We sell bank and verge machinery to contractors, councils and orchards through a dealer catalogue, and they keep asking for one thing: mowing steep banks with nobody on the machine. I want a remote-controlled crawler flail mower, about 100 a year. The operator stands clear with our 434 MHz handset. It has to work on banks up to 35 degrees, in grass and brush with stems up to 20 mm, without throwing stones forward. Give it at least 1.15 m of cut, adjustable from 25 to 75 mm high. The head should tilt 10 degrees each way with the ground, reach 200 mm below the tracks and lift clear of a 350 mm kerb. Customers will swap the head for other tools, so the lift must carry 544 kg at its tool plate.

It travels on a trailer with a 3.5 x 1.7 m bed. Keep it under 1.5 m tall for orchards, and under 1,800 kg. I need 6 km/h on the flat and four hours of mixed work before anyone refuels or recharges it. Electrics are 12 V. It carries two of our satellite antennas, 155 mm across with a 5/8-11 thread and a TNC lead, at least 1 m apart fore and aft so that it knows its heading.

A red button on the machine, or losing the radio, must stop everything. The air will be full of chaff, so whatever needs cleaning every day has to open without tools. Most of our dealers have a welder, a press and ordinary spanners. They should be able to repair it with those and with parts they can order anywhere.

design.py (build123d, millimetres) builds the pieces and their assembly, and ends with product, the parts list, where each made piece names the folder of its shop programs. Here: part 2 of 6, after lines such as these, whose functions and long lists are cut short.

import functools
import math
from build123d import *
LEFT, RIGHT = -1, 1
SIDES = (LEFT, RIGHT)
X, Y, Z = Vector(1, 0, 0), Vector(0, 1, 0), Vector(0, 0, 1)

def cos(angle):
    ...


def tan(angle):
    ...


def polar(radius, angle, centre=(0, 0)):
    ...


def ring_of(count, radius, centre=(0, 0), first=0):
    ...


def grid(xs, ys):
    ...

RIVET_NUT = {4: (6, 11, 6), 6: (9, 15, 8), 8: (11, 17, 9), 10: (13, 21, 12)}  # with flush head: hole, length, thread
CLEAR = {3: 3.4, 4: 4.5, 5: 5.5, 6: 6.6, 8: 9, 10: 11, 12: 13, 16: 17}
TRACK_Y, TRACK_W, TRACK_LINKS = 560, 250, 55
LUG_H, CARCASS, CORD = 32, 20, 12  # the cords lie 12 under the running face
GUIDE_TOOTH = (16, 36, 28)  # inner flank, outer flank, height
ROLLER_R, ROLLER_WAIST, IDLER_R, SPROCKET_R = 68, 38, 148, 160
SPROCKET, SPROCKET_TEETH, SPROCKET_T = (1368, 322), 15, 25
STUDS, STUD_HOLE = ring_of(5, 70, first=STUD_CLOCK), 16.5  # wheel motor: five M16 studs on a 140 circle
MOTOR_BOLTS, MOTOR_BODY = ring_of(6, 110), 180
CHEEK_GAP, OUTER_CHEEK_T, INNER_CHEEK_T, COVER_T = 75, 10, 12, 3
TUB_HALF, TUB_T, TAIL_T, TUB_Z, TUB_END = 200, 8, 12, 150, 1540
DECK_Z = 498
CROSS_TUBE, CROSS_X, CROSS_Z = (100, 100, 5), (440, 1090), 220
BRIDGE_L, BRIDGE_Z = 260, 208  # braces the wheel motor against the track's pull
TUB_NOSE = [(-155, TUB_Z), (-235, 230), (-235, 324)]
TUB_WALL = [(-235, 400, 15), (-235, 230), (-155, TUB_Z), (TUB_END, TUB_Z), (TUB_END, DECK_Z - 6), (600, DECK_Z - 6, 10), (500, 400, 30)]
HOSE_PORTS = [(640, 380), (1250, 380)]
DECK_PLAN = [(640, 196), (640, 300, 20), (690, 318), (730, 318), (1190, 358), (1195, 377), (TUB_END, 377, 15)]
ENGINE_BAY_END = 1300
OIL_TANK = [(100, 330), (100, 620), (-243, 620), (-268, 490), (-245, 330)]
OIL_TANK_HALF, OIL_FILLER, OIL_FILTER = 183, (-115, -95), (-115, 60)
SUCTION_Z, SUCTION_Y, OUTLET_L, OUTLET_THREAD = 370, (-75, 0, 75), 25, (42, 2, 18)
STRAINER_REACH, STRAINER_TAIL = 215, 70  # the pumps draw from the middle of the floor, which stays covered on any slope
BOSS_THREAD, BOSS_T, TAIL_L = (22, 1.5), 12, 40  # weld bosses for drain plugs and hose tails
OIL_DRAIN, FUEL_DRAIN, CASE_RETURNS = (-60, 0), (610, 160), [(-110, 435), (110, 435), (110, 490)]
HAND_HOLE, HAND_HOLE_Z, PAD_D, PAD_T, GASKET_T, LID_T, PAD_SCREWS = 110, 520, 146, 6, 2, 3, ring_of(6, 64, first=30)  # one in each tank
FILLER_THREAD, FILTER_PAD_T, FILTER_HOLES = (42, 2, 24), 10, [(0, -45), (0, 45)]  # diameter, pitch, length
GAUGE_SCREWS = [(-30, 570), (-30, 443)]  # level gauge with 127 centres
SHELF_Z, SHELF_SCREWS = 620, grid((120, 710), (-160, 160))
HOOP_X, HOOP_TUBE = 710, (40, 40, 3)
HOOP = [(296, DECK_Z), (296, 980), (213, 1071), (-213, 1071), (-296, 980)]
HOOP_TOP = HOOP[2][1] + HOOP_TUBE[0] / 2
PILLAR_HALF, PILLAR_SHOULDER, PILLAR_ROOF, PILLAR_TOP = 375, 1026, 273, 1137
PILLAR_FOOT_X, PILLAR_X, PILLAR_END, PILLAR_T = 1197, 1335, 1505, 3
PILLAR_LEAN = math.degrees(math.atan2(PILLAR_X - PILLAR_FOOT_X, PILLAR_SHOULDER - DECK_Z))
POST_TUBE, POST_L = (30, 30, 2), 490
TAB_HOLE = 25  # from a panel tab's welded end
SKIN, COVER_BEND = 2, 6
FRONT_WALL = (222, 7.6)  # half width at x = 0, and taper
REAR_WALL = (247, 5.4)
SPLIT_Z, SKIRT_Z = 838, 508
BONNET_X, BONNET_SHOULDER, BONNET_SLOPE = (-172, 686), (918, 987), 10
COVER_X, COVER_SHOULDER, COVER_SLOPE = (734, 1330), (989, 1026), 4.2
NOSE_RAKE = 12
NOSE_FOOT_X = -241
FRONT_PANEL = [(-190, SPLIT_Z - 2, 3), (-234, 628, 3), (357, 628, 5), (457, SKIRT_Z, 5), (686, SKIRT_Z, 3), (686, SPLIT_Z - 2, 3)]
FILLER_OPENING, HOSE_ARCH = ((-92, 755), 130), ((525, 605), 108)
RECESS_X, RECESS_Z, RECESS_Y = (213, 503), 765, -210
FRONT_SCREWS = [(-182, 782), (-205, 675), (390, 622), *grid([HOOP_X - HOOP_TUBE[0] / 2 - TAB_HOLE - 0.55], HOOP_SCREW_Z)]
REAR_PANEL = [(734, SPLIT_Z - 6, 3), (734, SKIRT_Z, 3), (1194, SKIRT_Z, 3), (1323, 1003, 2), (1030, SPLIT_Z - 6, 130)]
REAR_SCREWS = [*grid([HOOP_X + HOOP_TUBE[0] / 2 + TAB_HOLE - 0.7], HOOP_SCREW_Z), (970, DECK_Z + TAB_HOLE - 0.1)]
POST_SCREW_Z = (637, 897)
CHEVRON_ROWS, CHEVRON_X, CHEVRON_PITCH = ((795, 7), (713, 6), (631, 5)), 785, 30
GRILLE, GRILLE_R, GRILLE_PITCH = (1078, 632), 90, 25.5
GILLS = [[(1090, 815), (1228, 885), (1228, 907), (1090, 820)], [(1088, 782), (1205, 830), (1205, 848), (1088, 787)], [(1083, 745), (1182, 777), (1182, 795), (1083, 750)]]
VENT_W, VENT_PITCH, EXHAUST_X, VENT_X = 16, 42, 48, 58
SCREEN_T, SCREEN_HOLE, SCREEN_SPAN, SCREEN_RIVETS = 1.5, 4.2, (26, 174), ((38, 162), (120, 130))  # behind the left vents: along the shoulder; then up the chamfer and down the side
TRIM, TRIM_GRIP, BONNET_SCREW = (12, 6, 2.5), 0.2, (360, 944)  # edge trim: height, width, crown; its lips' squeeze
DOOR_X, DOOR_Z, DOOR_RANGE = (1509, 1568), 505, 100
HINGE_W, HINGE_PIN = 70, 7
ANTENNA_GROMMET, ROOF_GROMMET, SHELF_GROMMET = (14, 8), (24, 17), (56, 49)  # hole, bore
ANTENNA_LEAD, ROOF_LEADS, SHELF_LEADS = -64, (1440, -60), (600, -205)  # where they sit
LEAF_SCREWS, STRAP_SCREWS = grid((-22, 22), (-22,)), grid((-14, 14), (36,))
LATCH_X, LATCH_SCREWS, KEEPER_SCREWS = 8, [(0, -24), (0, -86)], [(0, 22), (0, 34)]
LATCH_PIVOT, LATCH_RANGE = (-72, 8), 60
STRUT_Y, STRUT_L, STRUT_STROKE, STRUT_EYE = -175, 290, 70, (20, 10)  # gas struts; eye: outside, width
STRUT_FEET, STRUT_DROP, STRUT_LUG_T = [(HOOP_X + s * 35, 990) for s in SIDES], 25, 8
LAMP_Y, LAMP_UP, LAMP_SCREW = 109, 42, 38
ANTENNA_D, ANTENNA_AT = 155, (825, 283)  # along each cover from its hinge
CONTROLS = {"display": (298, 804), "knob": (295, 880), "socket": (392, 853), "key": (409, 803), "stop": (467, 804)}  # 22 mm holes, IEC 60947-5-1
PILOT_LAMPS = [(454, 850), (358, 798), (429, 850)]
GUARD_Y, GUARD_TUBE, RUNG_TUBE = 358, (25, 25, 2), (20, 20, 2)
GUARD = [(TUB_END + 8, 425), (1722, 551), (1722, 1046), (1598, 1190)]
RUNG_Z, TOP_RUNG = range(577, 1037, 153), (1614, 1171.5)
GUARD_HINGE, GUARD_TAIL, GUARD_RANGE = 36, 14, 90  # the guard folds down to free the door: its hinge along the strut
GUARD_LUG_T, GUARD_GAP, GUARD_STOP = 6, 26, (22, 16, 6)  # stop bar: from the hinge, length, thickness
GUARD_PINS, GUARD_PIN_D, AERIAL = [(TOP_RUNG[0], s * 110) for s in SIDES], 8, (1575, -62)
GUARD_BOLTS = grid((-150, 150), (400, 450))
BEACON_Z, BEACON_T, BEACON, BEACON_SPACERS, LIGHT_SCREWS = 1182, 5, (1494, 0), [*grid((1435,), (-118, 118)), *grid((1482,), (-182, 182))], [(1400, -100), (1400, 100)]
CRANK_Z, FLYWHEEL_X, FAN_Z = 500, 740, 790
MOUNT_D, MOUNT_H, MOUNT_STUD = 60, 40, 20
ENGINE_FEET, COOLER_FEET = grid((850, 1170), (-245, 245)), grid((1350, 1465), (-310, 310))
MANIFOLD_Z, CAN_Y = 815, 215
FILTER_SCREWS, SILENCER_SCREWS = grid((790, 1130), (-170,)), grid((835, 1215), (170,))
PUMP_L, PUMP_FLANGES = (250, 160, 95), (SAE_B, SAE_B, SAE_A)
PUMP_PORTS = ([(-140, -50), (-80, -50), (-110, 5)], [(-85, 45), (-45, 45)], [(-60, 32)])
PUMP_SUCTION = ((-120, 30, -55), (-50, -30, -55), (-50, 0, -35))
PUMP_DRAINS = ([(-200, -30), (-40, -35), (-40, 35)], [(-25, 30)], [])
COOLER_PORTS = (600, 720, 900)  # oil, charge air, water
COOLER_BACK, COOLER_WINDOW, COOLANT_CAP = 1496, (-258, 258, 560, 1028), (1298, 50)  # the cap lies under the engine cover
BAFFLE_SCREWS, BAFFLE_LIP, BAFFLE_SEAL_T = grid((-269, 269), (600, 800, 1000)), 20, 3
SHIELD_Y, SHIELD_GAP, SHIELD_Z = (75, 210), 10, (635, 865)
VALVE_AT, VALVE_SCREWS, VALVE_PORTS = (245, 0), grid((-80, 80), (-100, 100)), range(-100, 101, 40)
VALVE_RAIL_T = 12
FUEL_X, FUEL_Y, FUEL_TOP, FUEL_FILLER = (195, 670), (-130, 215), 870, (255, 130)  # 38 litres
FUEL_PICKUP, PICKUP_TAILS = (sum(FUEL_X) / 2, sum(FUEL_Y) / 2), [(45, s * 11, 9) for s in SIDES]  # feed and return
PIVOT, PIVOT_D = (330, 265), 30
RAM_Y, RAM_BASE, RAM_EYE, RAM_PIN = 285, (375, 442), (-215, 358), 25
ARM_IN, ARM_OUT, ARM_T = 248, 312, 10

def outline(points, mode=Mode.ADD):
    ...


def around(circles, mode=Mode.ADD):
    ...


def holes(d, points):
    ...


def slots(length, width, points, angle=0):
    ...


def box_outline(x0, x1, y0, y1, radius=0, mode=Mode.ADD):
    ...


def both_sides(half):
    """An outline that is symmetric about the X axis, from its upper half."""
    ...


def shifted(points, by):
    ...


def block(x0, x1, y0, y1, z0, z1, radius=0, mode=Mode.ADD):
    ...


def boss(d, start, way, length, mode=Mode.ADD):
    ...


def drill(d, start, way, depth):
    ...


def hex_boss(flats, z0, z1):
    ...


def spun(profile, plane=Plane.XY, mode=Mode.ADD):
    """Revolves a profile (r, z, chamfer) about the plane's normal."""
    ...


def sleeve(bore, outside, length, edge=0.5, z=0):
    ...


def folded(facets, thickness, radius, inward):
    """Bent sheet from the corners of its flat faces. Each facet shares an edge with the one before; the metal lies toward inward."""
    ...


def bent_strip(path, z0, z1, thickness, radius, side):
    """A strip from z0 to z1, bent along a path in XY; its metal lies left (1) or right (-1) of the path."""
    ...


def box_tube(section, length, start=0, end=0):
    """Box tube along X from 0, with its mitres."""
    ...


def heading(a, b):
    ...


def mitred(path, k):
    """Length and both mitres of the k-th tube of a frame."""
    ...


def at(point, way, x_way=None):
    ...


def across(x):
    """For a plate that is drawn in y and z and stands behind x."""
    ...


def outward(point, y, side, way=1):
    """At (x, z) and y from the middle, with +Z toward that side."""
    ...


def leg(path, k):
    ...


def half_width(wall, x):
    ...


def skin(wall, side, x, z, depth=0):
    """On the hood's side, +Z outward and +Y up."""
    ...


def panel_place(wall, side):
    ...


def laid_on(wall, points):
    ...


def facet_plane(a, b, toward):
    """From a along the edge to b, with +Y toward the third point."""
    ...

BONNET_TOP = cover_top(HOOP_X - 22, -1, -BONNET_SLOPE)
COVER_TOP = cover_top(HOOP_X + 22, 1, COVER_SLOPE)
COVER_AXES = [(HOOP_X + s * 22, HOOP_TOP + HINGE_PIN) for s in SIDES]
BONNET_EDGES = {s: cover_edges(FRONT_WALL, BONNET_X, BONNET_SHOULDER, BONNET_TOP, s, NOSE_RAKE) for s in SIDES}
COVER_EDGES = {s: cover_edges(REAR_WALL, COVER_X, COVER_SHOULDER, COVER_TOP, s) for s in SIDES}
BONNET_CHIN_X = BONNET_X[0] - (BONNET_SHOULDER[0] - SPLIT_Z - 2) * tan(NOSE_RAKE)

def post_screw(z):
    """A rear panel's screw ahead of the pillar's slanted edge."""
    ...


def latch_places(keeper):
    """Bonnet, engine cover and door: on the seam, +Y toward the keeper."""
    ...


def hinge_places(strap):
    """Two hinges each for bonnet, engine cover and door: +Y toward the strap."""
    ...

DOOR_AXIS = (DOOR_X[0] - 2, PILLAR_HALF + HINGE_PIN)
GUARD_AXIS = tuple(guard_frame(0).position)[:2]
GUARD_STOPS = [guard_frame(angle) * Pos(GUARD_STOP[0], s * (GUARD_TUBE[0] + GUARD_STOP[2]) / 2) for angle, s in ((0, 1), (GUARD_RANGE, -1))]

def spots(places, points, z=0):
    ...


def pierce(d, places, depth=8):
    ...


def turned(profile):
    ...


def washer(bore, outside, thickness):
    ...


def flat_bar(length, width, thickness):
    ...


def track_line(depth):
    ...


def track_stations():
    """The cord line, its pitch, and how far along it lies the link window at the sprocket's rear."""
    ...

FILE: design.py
def track_point(run):
    """On the running face: the point, the way along the track and the way outward."""
    cord, pitch, _ = track_stations()
    run %= pitch * TRACK_LINKS
    for edge in cord:
        if run <= edge.length + 1e-9:
            break
        run -= edge.length
    along = edge.tangent_at(run / edge.length)
    out = along.cross(Z)
    return edge.position_at(run / edge.length) - out * CORD, along, out


def track_section(run, z, corners):
    point, along, out = track_point(run)
    return Wire.make_polygon([point + along * a + out * h + Z * z for a, h in corners])


def make_track():
    _, pitch, first = track_stations()
    half, top, (inner, outer, height) = TRACK_W / 2, CARCASS + LUG_H, GUIDE_TOOTH
    lug = [(-19, CARCASS - 5), (19, CARCASS - 5), (8, top), (-8, top)]
    tooth = [(-15, 3), (15, 3), (7, -height), (-7, -height)]
    runs = [first + k * pitch for k in range(TRACK_LINKS)]
    with BuildPart() as track:
        with BuildSketch(Plane.XY.offset(-half)):
            add(Face(track_line(CARCASS), [track_line(0)]))
        extrude(amount=TRACK_W)
        lugs = [Solid.make_loft([track_section(run + stagger - back, s * z, lug) for z, back in ((17, 0), (72, 42), (half - 1, 58))], ruled=True) for run in runs for s, stagger in ((1, 0), (-1, pitch / 2))]
        teeth = [Solid.extrude(Face(track_section(run + pitch / 2, z, tooth)), Z * (outer - inner)) for run in runs for z in (inner, -outer)]
        add(lugs + teeth, clean=False)
        add([Solid.extrude(Face(track_section(run, -15, [(-20, -4), (20, -4), (20, CARCASS + 2), (-20, CARCASS + 2)])), Z * 30) for run in runs], mode=Mode.SUBTRACT, clean=False)
    return track.part


def make_sprocket():
    _, _, out = track_point(track_stations()[2])
    with BuildPart() as wheel:
        with BuildSketch():
            Circle(SPROCKET_R)
            with PolarLocations(0, SPROCKET_TEETH, heading((0, 0), (out.X, out.Y))):
                outline([(SPROCKET_R - 6, -18), (SPROCKET_R + 20, -8, 5), (SPROCKET_R + 20, 8, 5), (SPROCKET_R - 6, 18)])
            holes(92.3, [(0, 0)])
            holes(STUD_HOLE, STUDS)
        extrude(amount=SPROCKET_T)
    return wheel.part


def make_sprocket_cap():
    with BuildPart() as cap:
        with BuildSketch():
            Circle(100)
            holes(STUD_HOLE, STUDS)
        extrude(amount=20)
    return cap.part


HUB_FACE = CHEEK_GAP - SPROCKET_T / 2  # from the wheel motor's flange


def make_wheel_motor():
    r = MOTOR_BODY / 2
    with BuildPart() as motor:
        spun([(0, -200), (62, -200, 6), (62, -150), (r - 4, -140), (r - 4, -20), (r, -20), (r, 0), (125, 0), (125, 16, 2), (78, 16), (70, 40), (40, 40), (40, -40), (0, -40)])
        for s in SIDES:
            boss(28, (-50, s * 22, -175), -X, 30)
        for p in MOTOR_BOLTS:
            drill(CLEAR[12], (*p, 0), Z, 16)
    return motor.part


def make_wheel_hub():
    with BuildPart() as hub:
        spun([(0, -39.9), (39.95, -39.9), (39.95, 40.2), (88, 40.2), (88, HUB_FACE), (46, HUB_FACE), (46, HUB_FACE + 20, 1), (0, HUB_FACE + 20)])
        for p in STUDS:
            boss(16, (*p, HUB_FACE), Z, 74)
    return hub.part


# ======================================================================== chassis

def make_tub_wall():
    with BuildPart() as wall:
        with BuildSketch():
            outline(TUB_WALL)
            with Locations(*[(x, CROSS_Z) for x in CROSS_X]):
                RectangleRounded(CROSS_TUBE[0] + 0.3, CROSS_TUBE[1] + 0.3, 2 * CROSS_TUBE[2], mode=Mode.SUBTRACT)
            holes(PIVOT_D + 0.2, [PIVOT])
            slots(130, 80, HOSE_PORTS)
        extrude(amount=TUB_T)
    return wall.part


def make_tub_floor():
    with BuildPart() as floor:
        with BuildSketch():
            box_outline(TUB_NOSE[0][0] + 4.5, TUB_END - TAIL_T, -TUB_HALF, TUB_HALF)
            holes(90, [(930, 0)])  # under the sump's drain plug
            holes(70, [OIL_DRAIN])
        extrude(amount=6)
    return floor.part


def make_tub_nose():
    with BuildPart() as nose:
        bent_strip(TUB_NOSE, -TUB_HALF, TUB_HALF, 6, 9, -1)
    return nose.part


def make_tub_tail():
    with BuildPart() as tail:
        with BuildSketch():
            box_outline(-TUB_HALF, TUB_HALF, TUB_Z, DECK_Z - 6)
            holes(12, GUARD_BOLTS)
        extrude(amount=TAIL_T)
    return tail.part


def make_valve_rail():
    with BuildPart() as rail:
        with BuildSketch():
            Rectangle(2 * VALVE_SCREWS[-1][0] + 30, 30)
            holes(8, [(s * VALVE_SCREWS[-1][0], 0) for s in SIDES])
        extrude(amount=VALVE_RAIL_T)
    return rail.part


BRIDGE_Y = (TUB_HALF + TUB_T, TRACK_Y - CHEEK_GAP - INNER_CHEEK_T)


def make_motor_bridge():
    return flat_bar(BRIDGE_L, BRIDGE_Y[1] - BRIDGE_Y[0], 6)


def make_cross_tube():
    return box_tube(CROSS_TUBE, 2 * (TRACK_Y - CHEEK_GAP - INNER_CHEEK_T))


def make_deck():
    with BuildPart() as deck:
        with BuildSketch():
            outline(both_sides([(ENGINE_BAY_END, DECK_PLAN[0][1], 30), *DECK_PLAN]))
            holes(CLEAR[10], ENGINE_FEET + COOLER_FEET)
        extrude(amount=6)
    return deck.part


def make_tank_floor():
    with BuildPart() as floor:
        with BuildSketch():
            box_outline(OIL_TANK[-1][0] - 6, OIL_TANK[0][0] + 8, -TUB_HALF, TUB_HALF)
            holes(BOSS_THREAD[0] + 2, [OIL_DRAIN])
        extrude(amount=6)
    return floor.part


def make_oil_tank_shell():
    top = OIL_TANK[1][1]
    with BuildPart() as shell:
        bent_strip(OIL_TANK, -OIL_TANK_HALF, OIL_TANK_HALF, 3, 4, 1)
        drill(50.4, (OIL_FILLER[0], top, -OIL_FILLER[1]), -Y, 4)
        drill(66.4, (OIL_FILTER[0], top, -OIL_FILTER[1]), -Y, 4)
        for y in SUCTION_Y:  # one for each pump
            drill(50.4, (OIL_TANK[0][0], SUCTION_Z, -y), -X, 4)
        for y, z in CASE_RETURNS:
            drill(BOSS_THREAD[0] + 2, (OIL_TANK[0][0], z, -y), -X, 4)
        drill(HAND_HOLE, (OIL_TANK[0][0], HAND_HOLE_Z, 0), -X, 4)
    return shell.part


def oil_tank_side(gauge):
    with BuildPart() as plate:
        with BuildSketch():
            outline([OIL_TANK[0], *((*p, 7) for p in OIL_TANK[1:-1]), OIL_TANK[-1]])
            if gauge:
                holes(CLEAR[10], GAUGE_SCREWS)
        extrude(amount=3)
    return plate.part


def make_oil_tank_left():
    return oil_tank_side(True)


def make_oil_tank_right():
    return oil_tank_side(False)


def make_gauge_boss():
    return washer(10, 34, 12)


def make_filter_pad():
    with BuildPart() as pad:
        with BuildSketch():
            around([(*FILTER_HOLES[1], 13), (0, 0, 44), (*FILTER_HOLES[0], 13), (0, 0, 44)])
            holes(66.4, [(0, 0)])
            holes(6, FILTER_HOLES)
        extrude(amount=FILTER_PAD_T)
    return pad.part


FILLER_NECK = [(19.9, -3, 0.5), (25, -3, 0.5), (25, 0), (29, 0), (29, 45, 1), (19.9, 45, 1.2)]
TANK_OUTLET = [*FILLER_NECK[:4], (29, OUTLET_L, 1), (19.9, OUTLET_L, 1.2)]


def make_filler_neck():
    with BuildPart() as neck:
        spun(FILLER_NECK)
        drill(FILLER_THREAD[0], (0, 0, 45), -Z, FILLER_THREAD[2])
    return neck.part


def make_tank_outlet():
    with BuildPart() as outlet:
        spun(TANK_OUTLET)
        drill(OUTLET_THREAD[0], (0, 0, OUTLET_L), -Z, OUTLET_THREAD[2])
    return outlet.part


def barbed(d, z0, z1):
    """The profile of a tail with three barbs, for a hose of bore d."""
    barbs = [p for z in (z1 - 21, z1 - 14, z1 - 7) for p in ((d / 2, z), (d / 2 + 0.8, z))]
    return [(d / 2, z0), *barbs, (d / 2 - 0.3, z1), (0, z1)]


def make_strainer():
    """Screws into its outlet; the mesh at its far end is drawn as four windows"""
    r, mesh = OUTLET_THREAD[0] / 2, 80 - STRAINER_REACH
    with BuildPart() as strainer:
        spun([(0, -STRAINER_REACH), (19, -STRAINER_REACH, 2), (19, mesh), (14, mesh), (14, OUTLET_L - 14), (r, OUTLET_L - 14, 1), (r, OUTLET_L), *barbed(25, OUTLET_L, STRAINER_TAIL)])
        hex_boss(50, OUTLET_L, OUTLET_L + 12)
        drill(21, (0, 0, 4 - STRAINER_REACH), Z, STRAINER_REACH + STRAINER_TAIL)
        for z in (mesh - 55, mesh - 25):
            drill(20, (-20, 0, z), X, 40)
    return strainer.part


def make_tank_boss():
    return washer(BOSS_THREAD[0], 42, BOSS_T)


def tank_fitting(tail):
    """A drain plug, or a hose tail; its hexagon's face is z = 0."""
    r = BOSS_THREAD[0] / 2
    with BuildPart() as fitting:
        spun([(0, -BOSS_T), (r, -BOSS_T, 0.8), (r, 0), *(barbed(16, 0, TAIL_L) if tail else [(0, 0)])])
        hex_boss(27, 0, 9)
        if tail:
            drill(12, (0, 0, -BOSS_T), Z, BOSS_T + TAIL_L)
    return fitting.part


def hand_hole_disc(thickness, screw, is_open=True):
    with BuildPart() as disc:
        with BuildSketch():
            Circle(PAD_D / 2)
            holes(screw, PAD_SCREWS)
            if is_open:
                holes(HAND_HOLE + 2, [(0, 0)])
        extrude(amount=thickness)
    return disc.part


def make_tank_pad():
    return hand_hole_disc(PAD_T, 5)


def make_tank_gasket():
    return hand_hole_disc(GASKET_T, CLEAR[5])


def make_tank_lid():
    return hand_hole_disc(LID_T, CLEAR[5], False)


def make_fuel_pickup():
    """Hangs from its flange at z = 0. The return keeps the pot full, so that the feed stays covered on a slope."""
    foot = SHELF_Z + 6 - (FUEL_TOP + PAD_T + GASKET_T)
    with BuildPart() as pickup:
        add(hand_hole_disc(LID_T, CLEAR[5], False))
        spun([(0, foot), (50, foot, 2), (50, foot + 150), (48, foot + 150), (48, foot + 2), (0, foot + 2)])
        boss(22, (-30, 0, 0), -Z, -foot - 1)  # level sender
        block(-40, 15, -20, 20, LID_T, 15, 4)
        for x, y, z in PICKUP_TAILS:
            boss(10, (0, y, 0), -Z, -foot - 10)
            spun([(0, 10), *barbed(8, 10, x)], Plane((0, y, z), z_dir=X))
            drill(6, (0, y, z + 3), -Z, z - foot - 5)
            drill(6, (-2, y, z), X, x + 2)
    return pickup.part


def make_heat_shield():
    """Stands off the fuel tank's end, toward manifold and turbocharger."""
    y0, y1 = SHIELD_Y
    with BuildPart() as shield:
        bent_strip([(0, y0 - 25), (0, y0 - SHIELD_GAP), (SHIELD_GAP, y0), (SHIELD_GAP, y1 - SHIELD_GAP - 15), (0, y1 - 15), (0, y1)], *SHIELD_Z, 1.5, 2, -1)
    return shield.part


def make_nose_plate():
    t, foot, top = 4, SHELF_Z + 0.9, SPLIT_Z - 2

    def corner(s, z, back=0):
        x = NOSE_FOOT_X + (z - foot) * tan(NOSE_RAKE) + back
        return (x, s * (half_width(FRONT_WALL, x) - SKIN / cos(FRONT_WALL[1])), z)

    flanges = [[corner(s, foot), corner(s, top), (*corner(s, top, 40), 8), (*corner(s, foot, 48), 8)] for s in SIDES]
    with BuildPart() as nose:
        folded([flanges[0], [corner(LEFT, foot), corner(RIGHT, foot), corner(RIGHT, top), corner(LEFT, top)], flanges[1]], t, 5, Y)
        pierce(RIVET_NUT[8][0], [skin(FRONT_WALL, s, *p) for s in SIDES for p in FRONT_SCREWS[:2]])
    return nose.part


def shelf_bar(half):
    with BuildPart() as bar:
        with BuildSketch():
            Rectangle(40, 2 * half)
            holes(8, [(0, y) for _, y in SHELF_SCREWS[:2]])
        extrude(amount=10)
    return bar.part


def make_front_shelf_bar():
    return shelf_bar(OIL_TANK_HALF)


def make_rear_shelf_bar():
    return shelf_bar(HOOP[0][0] - HOOP_TUBE[0] / 2)


def make_hoop_post():
    return box_tube(HOOP_TUBE, *mitred(HOOP, 0))


def make_hoop_brace():
    return box_tube(HOOP_TUBE, *mitred(HOOP, 1))


HOOP_BAR = across(HOOP_X) * leg(HOOP, 2)


def make_hoop_bar():
    with BuildPart() as bar:
        add(box_tube(HOOP_TUBE, *mitred(HOOP, 2)))
        pierce(RIVET_NUT[6][0], [HOOP_BAR.inverse() * p for p in spots(hinge_places(False)[:4], LEAF_SCREWS)])
    return bar.part


def arch(foot, front, rear, bottom):
    """The five facets of the pillars' section, from the left side over the roof."""
    def edge(y, z):
        return [(front, y, z), (rear, y, z)]

    rows = [edge(s * y, z) for s, order in ((LEFT, 1), (RIGHT, -1)) for y, z in ((PILLAR_HALF, PILLAR_SHOULDER), (PILLAR_ROOF, PILLAR_TOP))[::order]]
    rows = [[(foot, -PILLAR_HALF, bottom), (rear, -PILLAR_HALF, bottom)], *rows, [(foot, PILLAR_HALF, bottom), (rear, PILLAR_HALF, bottom)]]
    return [[*a, *b[::-1]] for a, b in zip(rows, rows[1:])]


def make_pillar_arch():
    with BuildPart() as pillars:
        folded(arch(PILLAR_FOOT_X, PILLAR_X, PILLAR_END, DECK_Z), PILLAR_T, 4, Y)
        for s in SIDES:
            with BuildSketch(facet_plane((0, s * PILLAR_HALF, PILLAR_SHOULDER), (1, s * PILLAR_HALF, PILLAR_SHOULDER), (0, s * PILLAR_ROOF, PILLAR_TOP))):
                outline([(1435, 30, 4), (1492, 30, 4), (1492, 125, 4)])
            extrude(amount=5, both=True, mode=Mode.SUBTRACT)
        pierce(RIVET_NUT[6][0], spots(hinge_places(False)[4:], LEAF_SCREWS))
        pierce(RIVET_NUT[4][0], spots(latch_places(False)[2:], LATCH_SCREWS))
        pierce(RIVET_NUT[6][0], [Pos(*p, PILLAR_TOP) for p in BEACON_SPACERS])
        pierce(ROOF_GROMMET[0], [Pos(*ROOF_LEADS, PILLAR_TOP)])  # cables to beacon and light bar
    return pillars.part


def make_pillar_post():
    return box_tube(POST_TUBE, POST_L, -PILLAR_LEAN)


def make_panel_tab():
    with BuildPart() as tab:
        with BuildSketch():
            outline([(-TAB_HOLE + 0.2, -14), (13, -14, 6), (13, 14, 6), (-TAB_HOLE + 0.2, 14)])
            holes(RIVET_NUT[8][0], [(0, 0)])
        extrude(amount=4)
    return tab.part


def make_pivot_bracket():
    face = CROSS_X[0] - CROSS_TUBE[0] / 2
    top = CROSS_Z + CROSS_TUBE[1] / 2
    with BuildPart() as bracket:
        with BuildSketch():
            around([(face, top - 88, 0), (face, top, 0), (face + 85, top, 0), (face + 85, top + 18, 0), (*PIVOT, 46)])
            holes(PIVOT_D + 0.2, [PIVOT])
        extrude(amount=ARM_T)
    return bracket.part


def make_ram_bracket():
    """A saddle over the front cross tube."""
    front, rear = (CROSS_X[0] + s * (CROSS_TUBE[0] / 2 + 0.15) for s in SIDES)
    top, foot, corner = CROSS_Z + CROSS_TUBE[1] / 2, CROSS_Z - 35, 2 * CROSS_TUBE[2]
    with BuildPart() as bracket:
        with BuildSketch():
            around([(front - 11, top + 30, 0), (front - 11, foot, 0), (rear + 22, foot, 0), (rear + 22, top + 10, 0), (CROSS_X[0] + 42, top + 110, 0), (*RAM_BASE, 34)])
            outline([(front, foot), (rear, foot), (rear, top, corner), (front, top, corner)], Mode.SUBTRACT)
            holes(RAM_PIN + 0.2, [RAM_BASE])
        extrude(amount=ARM_T)
    return bracket.part


# ======================================================================== hood

def front_panel(side):
    with BuildPart() as panel:
        with BuildSketch():
            outline(laid_on(FRONT_WALL, FRONT_PANEL))
            holes(CLEAR[8], laid_on(FRONT_WALL, FRONT_SCREWS))
            holes(RIVET_NUT[4][0], laid_on(FRONT_WALL, shifted(LATCH_SCREWS, (LATCH_X, SPLIT_Z))))
            if side == LEFT:
                holes(FILLER_OPENING[1], laid_on(FRONT_WALL, [FILLER_OPENING[0]]))
                box_outline(*(x / cos(FRONT_WALL[1]) for x in RECESS_X), RECESS_Z, SPLIT_Z + 30, 14, Mode.SUBTRACT)
            else:
                slots(HOSE_ARCH[1] + 200, HOSE_ARCH[1], laid_on(FRONT_WALL, shifted([HOSE_ARCH[0]], (0, -100))), 90)
        extrude(amount=SKIN)
    return panel.part


def make_left_front_panel():
    return front_panel(LEFT)


def make_right_front_panel():
    return front_panel(RIGHT)


def make_rear_panel():
    with BuildPart() as panel:
        with BuildSketch():
            outline(laid_on(REAR_WALL, REAR_PANEL))
            holes(CLEAR[8], laid_on(REAR_WALL, REAR_SCREWS + [post_screw(z) for z in POST_SCREW_Z]))
            for z, count in CHEVRON_ROWS:
                for k in range(count):
                    x, h = CHEVRON_X + k * CHEVRON_PITCH, 17 + 1.7 * k
                    outline([(x, z), (x + h, z - h), (x + h + 7, z - h), (x + 7, z), (x + h + 7, z + h), (x + h, z + h)], Mode.SUBTRACT)
            for k in range(-3, 4):
                length = math.sqrt(GRILLE_R ** 2 - (k * GRILLE_PITCH) ** 2) - 6
                slots(length, 11, [(GRILLE[0] + s * (6 + length / 2), GRILLE[1] + k * GRILLE_PITCH) for s in SIDES])
            for gill in GILLS:
                outline([(*p, 1.5) for p in gill], Mode.SUBTRACT)
        extrude(amount=SKIN)
    return panel.part


def make_edge_trim():
    """Grips the rear panel's top edge, under the engine cover."""
    height, width, crown = TRIM
    knee, peak = (laid_on(REAR_WALL, [p])[0] for p in (REAR_PANEL[4], REAR_PANEL[3]))
    rise, start = heading(knee, peak), (REAR_PANEL[0][0] + 12, knee[1])

    def edge(down):
        """A line that runs so far below the panel's edge."""
        return [(start[0], start[1] - down), (knee[0] + down * tan(rise / 2), knee[1] - down, knee[2] + down), polar(down, rise - 90, polar(-16, rise, peak))]

    with BuildPart() as trim:
        with BuildSketch(Plane.XY.offset((SKIN - width) / 2)):
            outline([*edge(height - crown), *edge(-crown)[::-1]])
        extrude(amount=width)
        with BuildSketch(Plane.XY.offset(TRIM_GRIP)):
            outline([*edge(height), *edge(0)[::-1]])
        extrude(amount=SKIN - 2 * TRIM_GRIP, mode=Mode.SUBTRACT)
    return trim.part


def recess_edge(x):
    return (x, -half_width(FRONT_WALL, x) + SKIN + 0.15)


RECESS = [recess_edge(RECESS_X[0] - 4), (RECESS_X[0] + 26, RECESS_Y), (RECESS_X[1] + 4, RECESS_Y), recess_edge(RECESS_X[1] + 4)]


def make_control_panel():
    tops = (942, 972, 1000, 966)
    with BuildPart() as panel:
        folded([[(*a, RECESS_Z - 6), (*b, RECESS_Z - 6), (*b, zb), (*a, za)] for a, b, za, zb in zip(RECESS, RECESS[1:], tops, tops[1:])], SKIN, SKIN, Y)
        pierce(22.3, [outward(p, -RECESS_Y, LEFT) for p in CONTROLS.values()])
        pierce(8.2, [outward(p, -RECESS_Y, LEFT) for p in PILOT_LAMPS])
    return panel.part


def make_recess_floor():
    with BuildPart() as floor:
        with BuildSketch():
            outline([recess_edge(RECESS_X[0] - 10), (RECESS_X[0] + 22, RECESS_Y + 5, 4), (RECESS_X[1] + 9, RECESS_Y + 5, 4), recess_edge(RECESS_X[1] + 9)])
        extrude(amount=SKIN)
    return floor.part


def cover_facets(edges, skirts):
    """Side, chamfer, roof, chamfer and side of a cover."""
    (ls, lr), (rs, rr) = ([[tuple(p) for p in line] for line in edges[s]] for s in SIDES)
    return [[*ls, *skirts[0]], [*ls, *lr[::-1]], [*lr, *rr[::-1]], [*rs, *rr[::-1]], [*rs, *skirts[1]]]


def wall_points(wall, side, points):
    return [(x, side * half_width(wall, x), z, *radius) for x, z, *radius in points]


def make_bonnet():
    def shoulder(x):
        return BONNET_SHOULDER[0] + (x - BONNET_X[0]) * (BONNET_SHOULDER[1] - BONNET_SHOULDER[0]) / (BONNET_X[1] - BONNET_X[0])

    skirts = [wall_points(FRONT_WALL, s, [(BONNET_X[1], SPLIT_Z + 2, 3), (BONNET_CHIN_X, SPLIT_Z + 2)]) for s in SIDES]
    with BuildPart() as bonnet:
        folded(cover_facets(BONNET_EDGES, skirts), SKIN, COVER_BEND, Y)
        with BuildSketch(Plane(panel_place(FRONT_WALL, LEFT))):
            outline(laid_on(FRONT_WALL, [(RECESS_X[0], SPLIT_Z - 10), (RECESS_X[1], SPLIT_Z - 10), *((x, shoulder(x) - 10, 6) for x in RECESS_X[::-1])]))
        extrude(amount=5, both=True, mode=Mode.SUBTRACT)
        pierce(CLEAR[6], [skin(FRONT_WALL, RIGHT, *BONNET_SCREW), *spots(hinge_places(True)[:2], STRAP_SCREWS)])
        pierce(RIVET_NUT[4][0], spots(latch_places(True)[:2], KEEPER_SCREWS))
        pierce(CLEAR[16], [BONNET_TOP * Pos(0, ANTENNA_AT[0], 0)])
        pierce(ANTENNA_GROMMET[0], [BONNET_TOP * Pos(0, ANTENNA_AT[0] + ANTENNA_LEAD, 0)])
    return bonnet.part


def make_bonnet_nose():
    shoulder, roof = (line[0] for line in BONNET_EDGES[LEFT])
    rise = (BONNET_SHOULDER[0] - SPLIT_Z - 2) / cos(NOSE_RAKE)
    top = rise + (roof.Z - shoulder.Z) / cos(NOSE_RAKE)
    half = [(half_width(FRONT_WALL, BONNET_CHIN_X), 0, 2), (-shoulder.Y, rise, COVER_BEND + SKIN), (-roof.Y, top, COVER_BEND + SKIN)]
    with BuildPart() as nose:
        with BuildSketch():
            outline([*half, *((-p[0], *p[1:]) for p in reversed(half))])
            holes(37, [(s * LAMP_Y, LAMP_UP) for s in SIDES])
            holes(CLEAR[4], [(s * LAMP_Y + k * LAMP_SCREW, LAMP_UP) for s in SIDES for k in SIDES])
        extrude(amount=SKIN)
    return nose.part


def vent_planes():
    """The engine cover's left chamfer and side, from the shoulder's front end; +Z is outward on the chamfer and inward on the side."""
    shoulder, roof = COVER_EDGES[LEFT]
    return [facet_plane(*shoulder, toward) for toward in (roof[0], shoulder[0] - Z)]


def screen_rivets():
    return [Location(plane) * Pos(u, v) * Rot(turn, 0, 0) for plane, v, turn in zip(vent_planes(), SCREEN_RIVETS[1], (0, 180)) for u in SCREEN_RIVETS[0]]

def make_vent_screen():
    """Keeps chaff from the air filter."""
    chamfer_plane, side_plane = planes = vent_planes()
    inward = [-chamfer_plane.z_dir, side_plane.z_dir]
    knee = chamfer_plane.origin + (inward[0] + inward[1]) * (SKIN / (1 + inward[0].dot(inward[1])))
    ends = [knee + chamfer_plane.x_dir * u for u in SCREEN_SPAN]
    mesh = [(VENT_X + k * VENT_PITCH + s * 3.5, 19 + 7 * row) for k in range(3) for s in SIDES for row in range(15)]
    with BuildPart() as screen:
        folded([[*map(tuple, ends), *((*(p + plane.y_dir * (v + 7)), 4) for p in ends[::-1])] for plane, v in zip(planes, SCREEN_RIVETS[1])], SCREEN_T, COVER_BEND, Y)
        for plane in planes:
            with BuildSketch(plane):
                with Locations(*mesh):
                    Circle(2.5)
            extrude(amount=5, both=True, mode=Mode.SUBTRACT)
        pierce(SCREEN_HOLE, screen_rivets())
    return screen.part


def make_engine_cover():
    skirts = [wall_points(REAR_WALL, s, [(COVER_X[1] - 3, COVER_SHOULDER[1] - 13), (1028, SPLIT_Z + 2, 122), (COVER_X[0], SPLIT_Z + 2, 3)]) for s in SIDES]
    with BuildPart() as cover:
        folded(cover_facets(COVER_EDGES, skirts), SKIN, COVER_BEND, Y)
        for s, count, first in ((LEFT, 3, VENT_X), (RIGHT, 9, 104)):
            shoulder, roof = COVER_EDGES[s]
            for toward, vents, reach in ((roof[0], count, 62), (shoulder[0] - Z, 3 * (s == LEFT), 78)):
                with BuildSketch(facet_plane(*shoulder, toward)):
                    if vents:
                        with Locations(*[(first + k * VENT_PITCH, 68) for k in range(vents)]):
                            SlotOverall(108, VENT_W, rotation=90)
                    if s == RIGHT:  # the exhaust's opening runs round the shoulder
                        with Locations((EXHAUST_X, 0)):
                            SlotOverall(2 * reach + 20, 46, rotation=90)
                extrude(amount=5, both=True, mode=Mode.SUBTRACT)
        with BuildSketch(Plane(COVER_TOP)):
            with Locations(*[(-150, 110 + k * VENT_PITCH) for k in range(9)]):
                SlotOverall(120, VENT_W)
        extrude(amount=5, both=True, mode=Mode.SUBTRACT)
        pierce(SCREEN_HOLE, screen_rivets())
        pierce(CLEAR[6], spots(hinge_places(True)[2:4], STRAP_SCREWS))
        pierce(RIVET_NUT[4][0], spots(latch_places(True)[2:4], KEEPER_SCREWS))
        pierce(CLEAR[16], [COVER_TOP * Pos(0, ANTENNA_AT[1], 0)])
        pierce(ANTENNA_GROMMET[0], [COVER_TOP * Pos(0, ANTENNA_AT[1] + ANTENNA_LEAD, 0)])
    return cover.part


def make_door_rim():
    with BuildPart() as rim:
        folded(arch(DOOR_X[0], *DOOR_X, DOOR_Z), SKIN, SKIN, Y)
        pierce(CLEAR[6], spots(hinge_places(True)[4:], STRAP_SCREWS))
        pierce(RIVET_NUT[4][0], spots(latch_places(True)[4:], KEEPER_SCREWS))
    return rim.part


def make_door_grille():
    half = [(PILLAR_HALF, DOOR_Z, 2), (PILLAR_HALF, PILLAR_SHOULDER, 4), (PILLAR_ROOF, PILLAR_TOP, 4)]
    with BuildPart() as grille:
        with BuildSketch():
            outline([*half, *((-p[0], *p[1:]) for p in reversed(half))])
            slots(175, 10, grid((-195, 0, 195), range(570, 1030, 16)))
        extrude(amount=SKIN)
    return grille.part


def make_door_stop():
    """Welded to the foot of the door's rim; its nose meets the pillar."""
    reach, nose = 40, 6
    tip = polar(reach, 180 - DOOR_RANGE + math.degrees(math.asin((HINGE_PIN - nose) / reach)), DOOR_AXIS)
    with BuildPart() as stop:
        with BuildSketch():
            around([(DOOR_X[0] + 3, PILLAR_HALF, 0), (DOOR_X[0] + 45, PILLAR_HALF, 0), (*tip, nose)])
        extrude(amount=4)
    return stop.part


GUARD_BUSH, GUARD_STRUT_HOLE = sleeve(10.2, 14, GUARD_GAP, 0.3), 14.5
GUARD_STRUT = (mitred(GUARD, 0)[0] - GUARD_HINGE + GUARD_TAIL, 0, mitred(GUARD, 0)[2])


def make_guard_strut():
    with BuildPart() as strut:
        add(box_tube(GUARD_TUBE, *GUARD_STRUT))
        drill(GUARD_STRUT_HOLE, (GUARD_TAIL, 0, -GUARD_GAP / 2), Z, GUARD_GAP)
    return strut.part


def make_guard_bush():
    return turned(GUARD_BUSH)


def make_guard_lug():
    up, down = (tuple((stop * Pos(GUARD_STOP[1] / 2, 0)).position)[:2] for stop in GUARD_STOPS)
    with BuildPart() as lug:
        with BuildSketch():
            around([(GUARD[0][0], GUARD_AXIS[1] - 46, 0), (*down, 14), (*up, 14), (GUARD[0][0], GUARD_AXIS[1] + 20, 0)])
            holes(10.3, [GUARD_AXIS])
        extrude(amount=GUARD_LUG_T)
    return lug.part


def make_guard_stop():
    return flat_bar(GUARD_STOP[1], GUARD_GAP, GUARD_STOP[2])


def make_guard_pin():
    """Ball-lock pin; the balls are left off"""
    r = GUARD_PIN_D / 2 - 0.03
    return turned([(0, -34), (r, -34, 0.8), (r, 0), (6, 0), (6, 5), (11, 8), (11, 12, 1), (3, 12), (3, 14), (0, 14)])


def make_guard_upright():
    return box_tube(GUARD_TUBE, *mitred(GUARD, 1))


def make_guard_top():
    return box_tube(GUARD_TUBE, *mitred(GUARD, 2))


def make_guard_rung():
    return box_tube(RUNG_TUBE, 2 * GUARD_Y - GUARD_TUBE[1])


def make_top_rung():
    with BuildPart() as rung:
        add(make_guard_rung())
        for _, y in GUARD_PINS:
            drill(GUARD_PIN_D + 0.5, (GUARD_Y - GUARD_TUBE[1] / 2 + y, 0, -RUNG_TUBE[1] / 2), Z, RUNG_TUBE[1])
    return rung.part


def make_guard_foot():
    with BuildPart() as foot:
        with BuildSketch():
            box_outline(-GUARD_Y - 27, GUARD_Y + 27, 378, 478, 12)
            holes(CLEAR[12], GUARD_BOLTS)
        extrude(amount=8)
    return foot.part


def make_beacon_plate():
    with BuildPart() as plate:
        with BuildSketch():
            outline(both_sides([(1385, 140, 12), (1450, 140, 10), (1464, 198, 10), (1500, 198, 10), (1530, 140, 10), (TOP_RUNG[0] + 14, 140, 8)]))
            holes(GUARD_PIN_D + 0.5, GUARD_PINS)
            holes(12.3, [AERIAL])
            holes(CLEAR[6], BEACON_SPACERS + LIGHT_SCREWS)
            holes(5, ring_of(3, 54, BEACON))
            holes(16, [BEACON])
        extrude(amount=BEACON_T)
    return plate.part


BEACON_SPACER = sleeve(CLEAR[6], 25, BEACON_Z - PILLAR_TOP)


def make_beacon_spacer():
    return turned(BEACON_SPACER)


def hinge_leaf(strap):
    with BuildPart() as leaf:
        with BuildSketch():
            if strap:
                outline([(-HINGE_W / 2, 8), (HINGE_W / 2, 8), (HINGE_W / 2, 24, 5), (22, 56, 8), (-22, 56, 8), (-HINGE_W / 2, 24, 5)])
                box_outline(-17, 17, 0, 8)
                holes(CLEAR[6], STRAP_SCREWS)
            else:
                box_outline(-HINGE_W / 2, HINGE_W / 2, -34, -8, 3)
                for s in SIDES:
                    box_outline(s * 17.3, s * HINGE_W / 2, -12, -1)
                holes(CLEAR[6], LEAF_SCREWS)
        extrude(amount=6)
        if strap:
            boss(13, (-17, 0, HINGE_PIN), X, 34)
            drill(6.1, (-17, 0, HINGE_PIN), X, 34)
        else:
            for s in SIDES:
                boss(13, (s * 17.3, 0, HINGE_PIN), X * s, HINGE_W / 2 - 17.3)
            boss(6, (-20, 0, HINGE_PIN), X, 40)
    return leaf.part


def make_latch():
    with BuildPart() as latch:
        block(-12, 12, -93, -15, 0, 2, 5)
        block(-4, 4, LATCH_PIVOT[0] - 5, LATCH_PIVOT[0] + 5, 2, 12)
        boss(4, (-13, *LATCH_PIVOT), X, 26)
        for p in LATCH_SCREWS:
            drill(CLEAR[4], (*p, 0), Z, 2)
    return latch.part


def make_latch_lever():
    # Lever and wire loop as one, without the toggle between them
    with BuildPart() as lever:
        with BuildSketch(Plane.YZ):
            around([(*LATCH_PIVOT, 5.8), (-33, 3, 1), (-38, 13, 6), (-56, 9, 8)])
            holes(4.1, [LATCH_PIVOT])
        extrude(amount=13, both=True)
        block(-4.1, 4.1, LATCH_PIVOT[0] - 7, LATCH_PIVOT[0] + 9, 0, 20, mode=Mode.SUBTRACT)
        boss(4, (-19, -45, 11), X, 38)
        for s in SIDES:
            boss(3.6, (s * 17, -45, 11), Y, 56)
        boss(4, (-19, 11.2, 11), X, 38)
    return lever.part


def strut_lug_place(k):
    """Under the k-th cover's roof, one shut strut's length from the strut's foot."""
    roof = Plane((BONNET_TOP, COVER_TOP)[k])
    start = roof.origin - roof.z_dir * (SKIN + STRUT_DROP)
    offset = start - Vector(STRUT_FEET[k][0], 0, STRUT_FEET[k][1])
    along = math.sqrt(offset.dot(roof.y_dir) ** 2 - offset.length ** 2 + STRUT_L ** 2) - offset.dot(roof.y_dir)
    return at(start + roof.y_dir * along + Y * (STRUT_Y - STRUT_EYE[1] / 2), -Y, Y.cross(roof.z_dir))


def cover_range(k):
    """How far a cover opens until its strut is right out."""
    axis, eye = COVER_AXES[k], strut_lug_place(k).position
    a, b = math.dist(axis, (eye.X, eye.Z)), math.dist(axis, STRUT_FEET[k])
    shut, out = (math.degrees(math.acos((a * a + b * b - c * c) / (2 * a * b))) for c in (STRUT_L, STRUT_L + STRUT_STROKE))
    return round(out - shut, 1)


def make_strut_lug():
    with BuildPart() as lug:
        with BuildSketch():
            around([(0, 0, 13), (40, STRUT_DROP - 4, 0), (40, STRUT_DROP, 0), (-40, STRUT_DROP, 0), (-40, STRUT_DROP - 4, 0)])
            holes(8, [(0, 0)])
        extrude(amount=STRUT_LUG_T)
    return lug.part


def make_strut_bracket():
    top = HOOP_TOP - HOOP_TUBE[0]
    with BuildPart() as bracket:
        with BuildSketch():
            around([*((*p, 14) for p in STRUT_FEET), (HOOP_X + 14, top, 0), (HOOP_X - 14, top, 0)])
            holes(8, STRUT_FEET)
        extrude(amount=STRUT_LUG_T)
    return bracket.part


def strut_eye(x):
    outside, width = STRUT_EYE
    boss(outside, (x, 0, 0.05 - width / 2), Z, width - 0.1)
    drill(10.1, (x, 0, -width), Z, 2 * width)


def make_strut_tube():
    with BuildPart() as tube:
        spun([(0, 7), (4.5, 7), (4.5, 62), (11, 66), (11, 192, 2), (0, 192)], Plane.YZ)
        drill(19, (78, 0, 0), X, 102)
        drill(9.1, (180, 0, 0), X, 12)
        strut_eye(0)
    return tube.part


def make_strut_rod():
    piston = 180 - STRUT_STROKE
    with BuildPart() as rod:
        boss(18.9, (piston - 10, 0, 0), X, 10)
        boss(9, (piston, 0, 0), X, STRUT_L - 7 - piston)
        strut_eye(STRUT_L)
    return rod.part


def make_strut_screw():
    """Shoulder screw; the shoulder's face is z = 0."""
    with BuildPart() as screw:
        spun([(0, -8), (4, -8, 0.6), (4, 0), (4.99, 0), (4.99, STRUT_EYE[1]), (8, STRUT_EYE[1]), (8, STRUT_EYE[1] + 7, 0.8), (0, STRUT_EYE[1] + 7)])
        with BuildSketch(Plane.XY.offset(STRUT_EYE[1] + 7)):
            RegularPolygon(2.5, 6, major_radius=False)
        extrude(amount=-4, mode=Mode.SUBTRACT)
    return screw.part


def make_latch_keeper():
    with BuildPart() as keeper:
        block(-11, 11, 4, 41, 0, 2, 2)
        block(-9, 9, 5, 8.5, 1, 16)
        for p in KEEPER_SCREWS:
            drill(CLEAR[4], (*p, 0), Z, 2)
    return keeper.part


def make_antenna():
    r = ANTENNA_D / 2
    with BuildPart() as antenna:
        with BuildSketch(Plane.XZ):
            outline([(0, 0), (30, 0), (32, 26), (r - 4, 46), (r, 50, 2), (r - 1, 56, 4), (r * 0.55, 68, 150), (0, 70)])
        revolve(axis=Axis.Z)
        drill(15.875, (0, 0, 0), Z, 22)  # 5/8-11 UNC
        boss(11, (0, -28, 11), -Y, 20)  # TNC socket
    return antenna.part


def make_antenna_bolt():
    with BuildPart() as bolt:
        hex_boss(23.8, 0, 10)
        boss(15.875, (0, 0, 0), -Z, 19)
    return bolt.part


def make_aerial():
    return turned([(0, -14), (6, -14, 0.6), (6, 0), (23, 0), (23, 8), (19, 15), (0, 16)])


def make_nose_lamp():
    with BuildPart() as lamp:
        with BuildSketch(Plane.XY.offset(-6)):
            SlotOverall(2 * LAMP_SCREW + 14, 42)
            holes(4, [(s * LAMP_SCREW, 0) for s in SIDES])
        extrude(amount=6)
        spun([(0, -36), (17, -36), (18, -6), (18, 4), (14, 8), (7, 10.5), (0, 11)])
    return lamp.part


def make_beacon():
    with BuildPart() as beacon:
        spun([(0, 0), (61, 0), (61, 5), (48, 5), (48, 16), (0, 16)])
        for p in ring_of(3, 54):
            drill(CLEAR[5], (*p, 0), Z, 5)
    return beacon.part


def make_beacon_lens():
    return turned([(0, 16), (47, 16), (46, 60), (44.5, 61), (43.5, 90, 4), (0, 90)])


def make_light_bar():
    with BuildPart() as bar:
        with BuildSketch(Plane.XZ):
            outline([(-58, 0), (14, 0), (14, -24, 4), (-10, -38, 6), (-52, -38, 3)])
        extrude(amount=140, both=True)
        for _, y in LIGHT_SCREWS:
            drill(6, (0, y, 0), -Z, 14)
    return bar.part


def panel_device(name):
    """Stands on z = 0, with an M22 neck through the panel and its contact block behind."""
    with BuildPart() as device:
        spun([(0, -45), (10, -45), (10, -14), (11, -14), (11, 0), (15, 0), (15, 5, 1), (0, 5)])
        if name == "display":
            block(-33, 33, -24, 24, 0, 10, 4)
            block(-26, 26, -17, 17, 9, 10, 1, Mode.SUBTRACT)
        elif name == "knob":
            spun([(0, 4), (18, 4), (16, 20, 2), (0, 20)])
            block(-3, 3, -16, 16, 19, 27, 1)
        elif name == "socket":
            spun([(0, 4), (20, 4), (20, 18, 3), (0, 18)])
            block(-7, 7, 14, 28, 2, 14, 2)
        elif name == "key":
            boss(18, (0, 0, 4), Z, 7)
            block(-1.2, 1.2, -11, 11, 10, 34)
        else:
            spun([(0, 4), (12, 4), (12, 18), (20, 18), (20, 26), (14, 32), (0, 34)])
    return device.part


def make_pilot_lamp():
    return turned([(0, -22), (4, -22), (4, 0), (6, 0), (6, 3), (3, 6), (0, 6.5)])


def make_level_gauge():
    with BuildPart() as gauge:
        with BuildSketch(Plane.XZ):
            outline([(-19, 0), (19, 0), (15, 18, 6), (-15, 18, 6)])
        extrude(amount=80, both=True)
        block(-6, 6, -48, 48, 15, 18, 5, Mode.SUBTRACT)
        for s in SIDES:
            drill(CLEAR[10], (0, s * (GAUGE_SCREWS[0][1] - GAUGE_SCREWS[1][1]) / 2, 0), Z, 18)
    return gauge.part


# ======================================================================== engine bay

FOOT_Z = DECK_Z + MOUNT_H


def make_rubber_mount():
    r = MOUNT_D / 2
    with BuildPart() as mount:
        spun([(0, -MOUNT_STUD), (5, -MOUNT_STUD), (5, 0), (r, 0), (r, 4), (r - 5, MOUNT_H / 2), (r, MOUNT_H - 4), (r, MOUNT_H), (0, MOUNT_H)])
        drill(10, (0, 0, MOUNT_H), -Z, 18)
    return mount.part


def make_engine():
    with BuildPart() as engine:
        boss(356, (FLYWHEEL_X, 0, CRANK_Z), X, 75)  # SAE 5 housing with its pump plate
        block(810, 1235, -130, 130, 400, 790, 25)
        block(830, 1215, -115, 115, 290, 400, 35)  # sump
        block(815, 1225, -112, 112, 790, 885, 15)
        block(835, 1205, -80, 80, 885, 945, 30)  # rocker cover
        boss(50, (1150, 0, 945), Z, 22)
        for s in SIDES:  # manifolds
            block(775, 1230, s * 110, s * (CAN_Y + 22), MANIFOLD_Z - 45, MANIFOLD_Z, 15)
        boss(125, (1080, -188, 680), X, 140)  # alternator
        boss(90, (815, -170, 610), X, 190)  # starter
        boss(150, (960, 190, 690), X, 110)  # turbocharger
        boss(85, (1090, 120, 620), Y, 100)  # oil filter
        boss(140, (1235, 0, CRANK_Z), X, 35)
        boss(110, (1235, 0, FAN_Z), X, 50)
        for x, y in ENGINE_FEET:
            block(x - 32, x + 32, math.copysign(120, y), y + math.copysign(32, y), FOOT_Z, FOOT_Z + 12, 8)
            drill(CLEAR[10], (x, y, FOOT_Z), Z, 12)
        pump_pad(FLYWHEEL_X, CRANK_Z, PUMP_FLANGES[0])
        for p in FILTER_SCREWS + SILENCER_SCREWS:
            drill(8, (*p, MANIFOLD_Z), -Z, 20)
    return engine.part


def pump_pad(x, z, flange):
    """The pilot, splined bore and two tapped holes that take a pump."""
    centres, pilot, spline, screw = flange
    drill(pilot + 0.05, (x, 0, z), X, 10)
    drill(spline + 0.1, (x, 0, z), X, 42)
    for s in SIDES:
        drill(screw, (x, s * centres / 2, z), X, 26)


def make_fan():
    with BuildPart() as fan:
        Cylinder(60, 40, align=(Align.CENTER, Align.CENTER, Align.MIN))
        for k in range(7):
            add(Solid.make_box(155, 80, 3).moved(Rot(0, 0, k * 360 / 7) * Pos(45, 0, 22) * Rot(25, 0, 0) * Pos(0, -40, -1.5)))
    return fan.part


def make_cooler():
    with BuildPart() as cooler:
        block(1390, 1485, -280, 280, FOOT_Z, 1050, 6)
        block(1290, 1390, -240, 240, FOOT_Z + 12, 1030, 12)  # shroud
        drill(430, (1290, 0, FAN_Z), X, 96)
        block(COOLANT_CAP[0] - 28, 1395, COOLANT_CAP[1] - 28, COOLANT_CAP[1] + 28, 1030, 1050, 6)
        boss(45, (*COOLANT_CAP, 1050), Z, 22)
        block(1479, COOLER_BACK, -280, 280, FOOT_Z, 1050)
        block(1485, COOLER_BACK, *COOLER_WINDOW, mode=Mode.SUBTRACT)
        for y, z in BAFFLE_SCREWS:
            drill(6, (COOLER_BACK, y, z), -X, 14)
        for y in (-95, 95):  # charge air, water and oil cores
            block(1480, 1485, y - 3, y + 3, FOOT_Z + 40, 1010, mode=Mode.SUBTRACT)
        for y, z in grid((-260, 260), COOLER_PORTS):
            boss(34, (1390, y, z), -X, 25)
        for s in SIDES:
            block(1325, 1490, s * 230, s * 336, FOOT_Z, FOOT_Z + 12, 8)
        for p in COOLER_FEET:
            drill(CLEAR[10], (*p, FOOT_Z), Z, 12)
    return cooler.part


def baffle(gap, thickness):
    """Shuts the way round the cooler, to within gap of pillars and deck."""
    inset, lean = PILLAR_T + gap, heading((PILLAR_ROOF, PILLAR_SHOULDER), (PILLAR_HALF, PILLAR_TOP))
    half = [(PILLAR_HALF - inset, DECK_Z + gap, 3), (PILLAR_HALF - inset, PILLAR_SHOULDER - inset * tan(45 - lean / 2), 6), (PILLAR_ROOF - inset * tan(lean / 2), PILLAR_TOP - inset, 6)]
    with BuildPart() as frame:
        with BuildSketch():
            outline([*half, *((-p[0], *p[1:]) for p in reversed(half))])
            box_outline(*COOLER_WINDOW, 6, Mode.SUBTRACT)
            holes(CLEAR[6], BAFFLE_SCREWS)
        extrude(amount=thickness)
    return frame.part


def make_cooler_baffle():
    return baffle(BAFFLE_LIP, SKIN)


def make_baffle_seal():
    return baffle(0.3, BAFFLE_SEAL_T)


def canister(screws, tail):
    (x0, foot), (x1, _) = screws
    y = math.copysign(CAN_Y, foot)
    with BuildPart() as can:
        block(x0 - 14, x1 + 14, *sorted((foot * 0.9, y * 1.1)), MANIFOLD_Z, MANIFOLD_Z + 8, 5)
        block(x0 + 60, x1 - 60, y - 15, y + 15, MANIFOLD_Z, MANIFOLD_Z + 30)
        spun([(0, 22), (68, 22, 10), (68, x1 - x0 - 22, 10), (0, x1 - x0 - 22)], Plane((x0, y, MANIFOLD_Z + 88), z_dir=X))
        if not tail:
            for x in (75, 245):  # the filter's bands open by hand; their catches are left off
                spun([(60, x), (70, x), (70, x + 20), (60, x + 20)], Plane((x0, y, MANIFOLD_Z + 88), z_dir=X))
        if tail:
            elbow = Vector(COVER_X[0] + EXHAUST_X, y, MANIFOLD_Z + 125)
            boss(38, elbow, X, 90)
            add(Solid.make_sphere(20, Plane(elbow)))
            # The flattened mouth blows square through the cover's slot, 11 clear on each side, from as far out as lets the cover swing past
            mouth = Plane((elbow.X, half_width(REAR_WALL, COVER_X[0]) - SKIN - 2, elbow.Z), x_dir=Z, z_dir=Y)
            with BuildSketch(mouth.offset(y - mouth.origin.Y)):
                Circle(18)
            with BuildSketch(mouth):
                Ellipse(28, 12)
            loft()
        for p in screws:
            drill(CLEAR[8], (*p, MANIFOLD_Z), Z, 8)
    return can.part


def pump(k):
    """Flange on x = 0, body toward -X."""
    length, (centres, pilot, spline, screw), half = PUMP_L[k], PUMP_FLANGES[k], (58, 58, 40)[k]
    with BuildPart() as unit:
        with BuildSketch(Plane.YZ):
            around([(centres / 2, 0, screw + 3), (0, 0, half + 6), (-centres / 2, 0, screw + 3), (0, 0, half + 6)])
            holes(CLEAR[screw], [(s * centres / 2, 0) for s in SIDES])
        extrude(amount=-14)
        block(-length, -14, -half, half, -half - 12, half + 12, 10)
        boss(pilot, (0, 0, 0), X, 9)
        boss(spline, (0, 0, 0), X, 40)
        for n in range(2 - k):  # proportional controls
            block(-105 - n * 110, -55 - n * 110, -45, 45, half + 12, half + 40, 6)
        if k == 0:  # brake valve
            block(-48, -20, -30, 30, half + 12, half + 36, 4)
        for x, z in PUMP_PORTS[k]:
            boss(30, (x, -half - 14 if k == 0 else 0, z), Y, (half + 14) * (2 if k == 0 else 1))
        boss(38, PUMP_SUCTION[k], (-1, 0, -1), 45)
        for p in PUMP_DRAINS[k]:
            boss(20, (*p, -half), -Z, 24)
        if k < 2:
            block(-length, -length + 45, -90, 90, -half, half, 10)
            pump_pad(-length, 0, PUMP_FLANGES[k + 1])
    return unit.part


def make_valve_block():
    with BuildPart() as valves:
        block(-122, 122, -115, 115, 0, 10, 8)
        block(-120, 120, -55, 55, 10, 95, 2)
        for x in (-60, 0, 60):  # flap, lift and float
            block(x - 22, x + 22, -45, 45, 95, 140, 3)
            boss(38, (x, -88, 118), Y, 176)
        for x in VALVE_PORTS:
            boss(21, (x, -75, 55), Y, 150)
        for p in VALVE_SCREWS:
            drill(CLEAR[8], (*p, 0), Z, 10)
    return valves.part


def make_return_filter():
    with BuildPart() as unit:
        with BuildSketch():
            around([(*FILTER_HOLES[1], 9), (0, 0, 38), (*FILTER_HOLES[0], 9), (0, 0, 38)])
            holes(CLEAR[6], FILTER_HOLES)
        extrude(amount=8)
        spun([(0, -130), (33, -130, 5), (33, 8), (36, 8), (36, 55, 5), (0, 55)])
    return unit.part


def make_filler_cap():
    return turned([(0, 27), (FILLER_THREAD[0] / 2, 27, 1), (FILLER_THREAD[0] / 2, 45), (36, 45, 1), (36, 68, 5), (0, 68)])
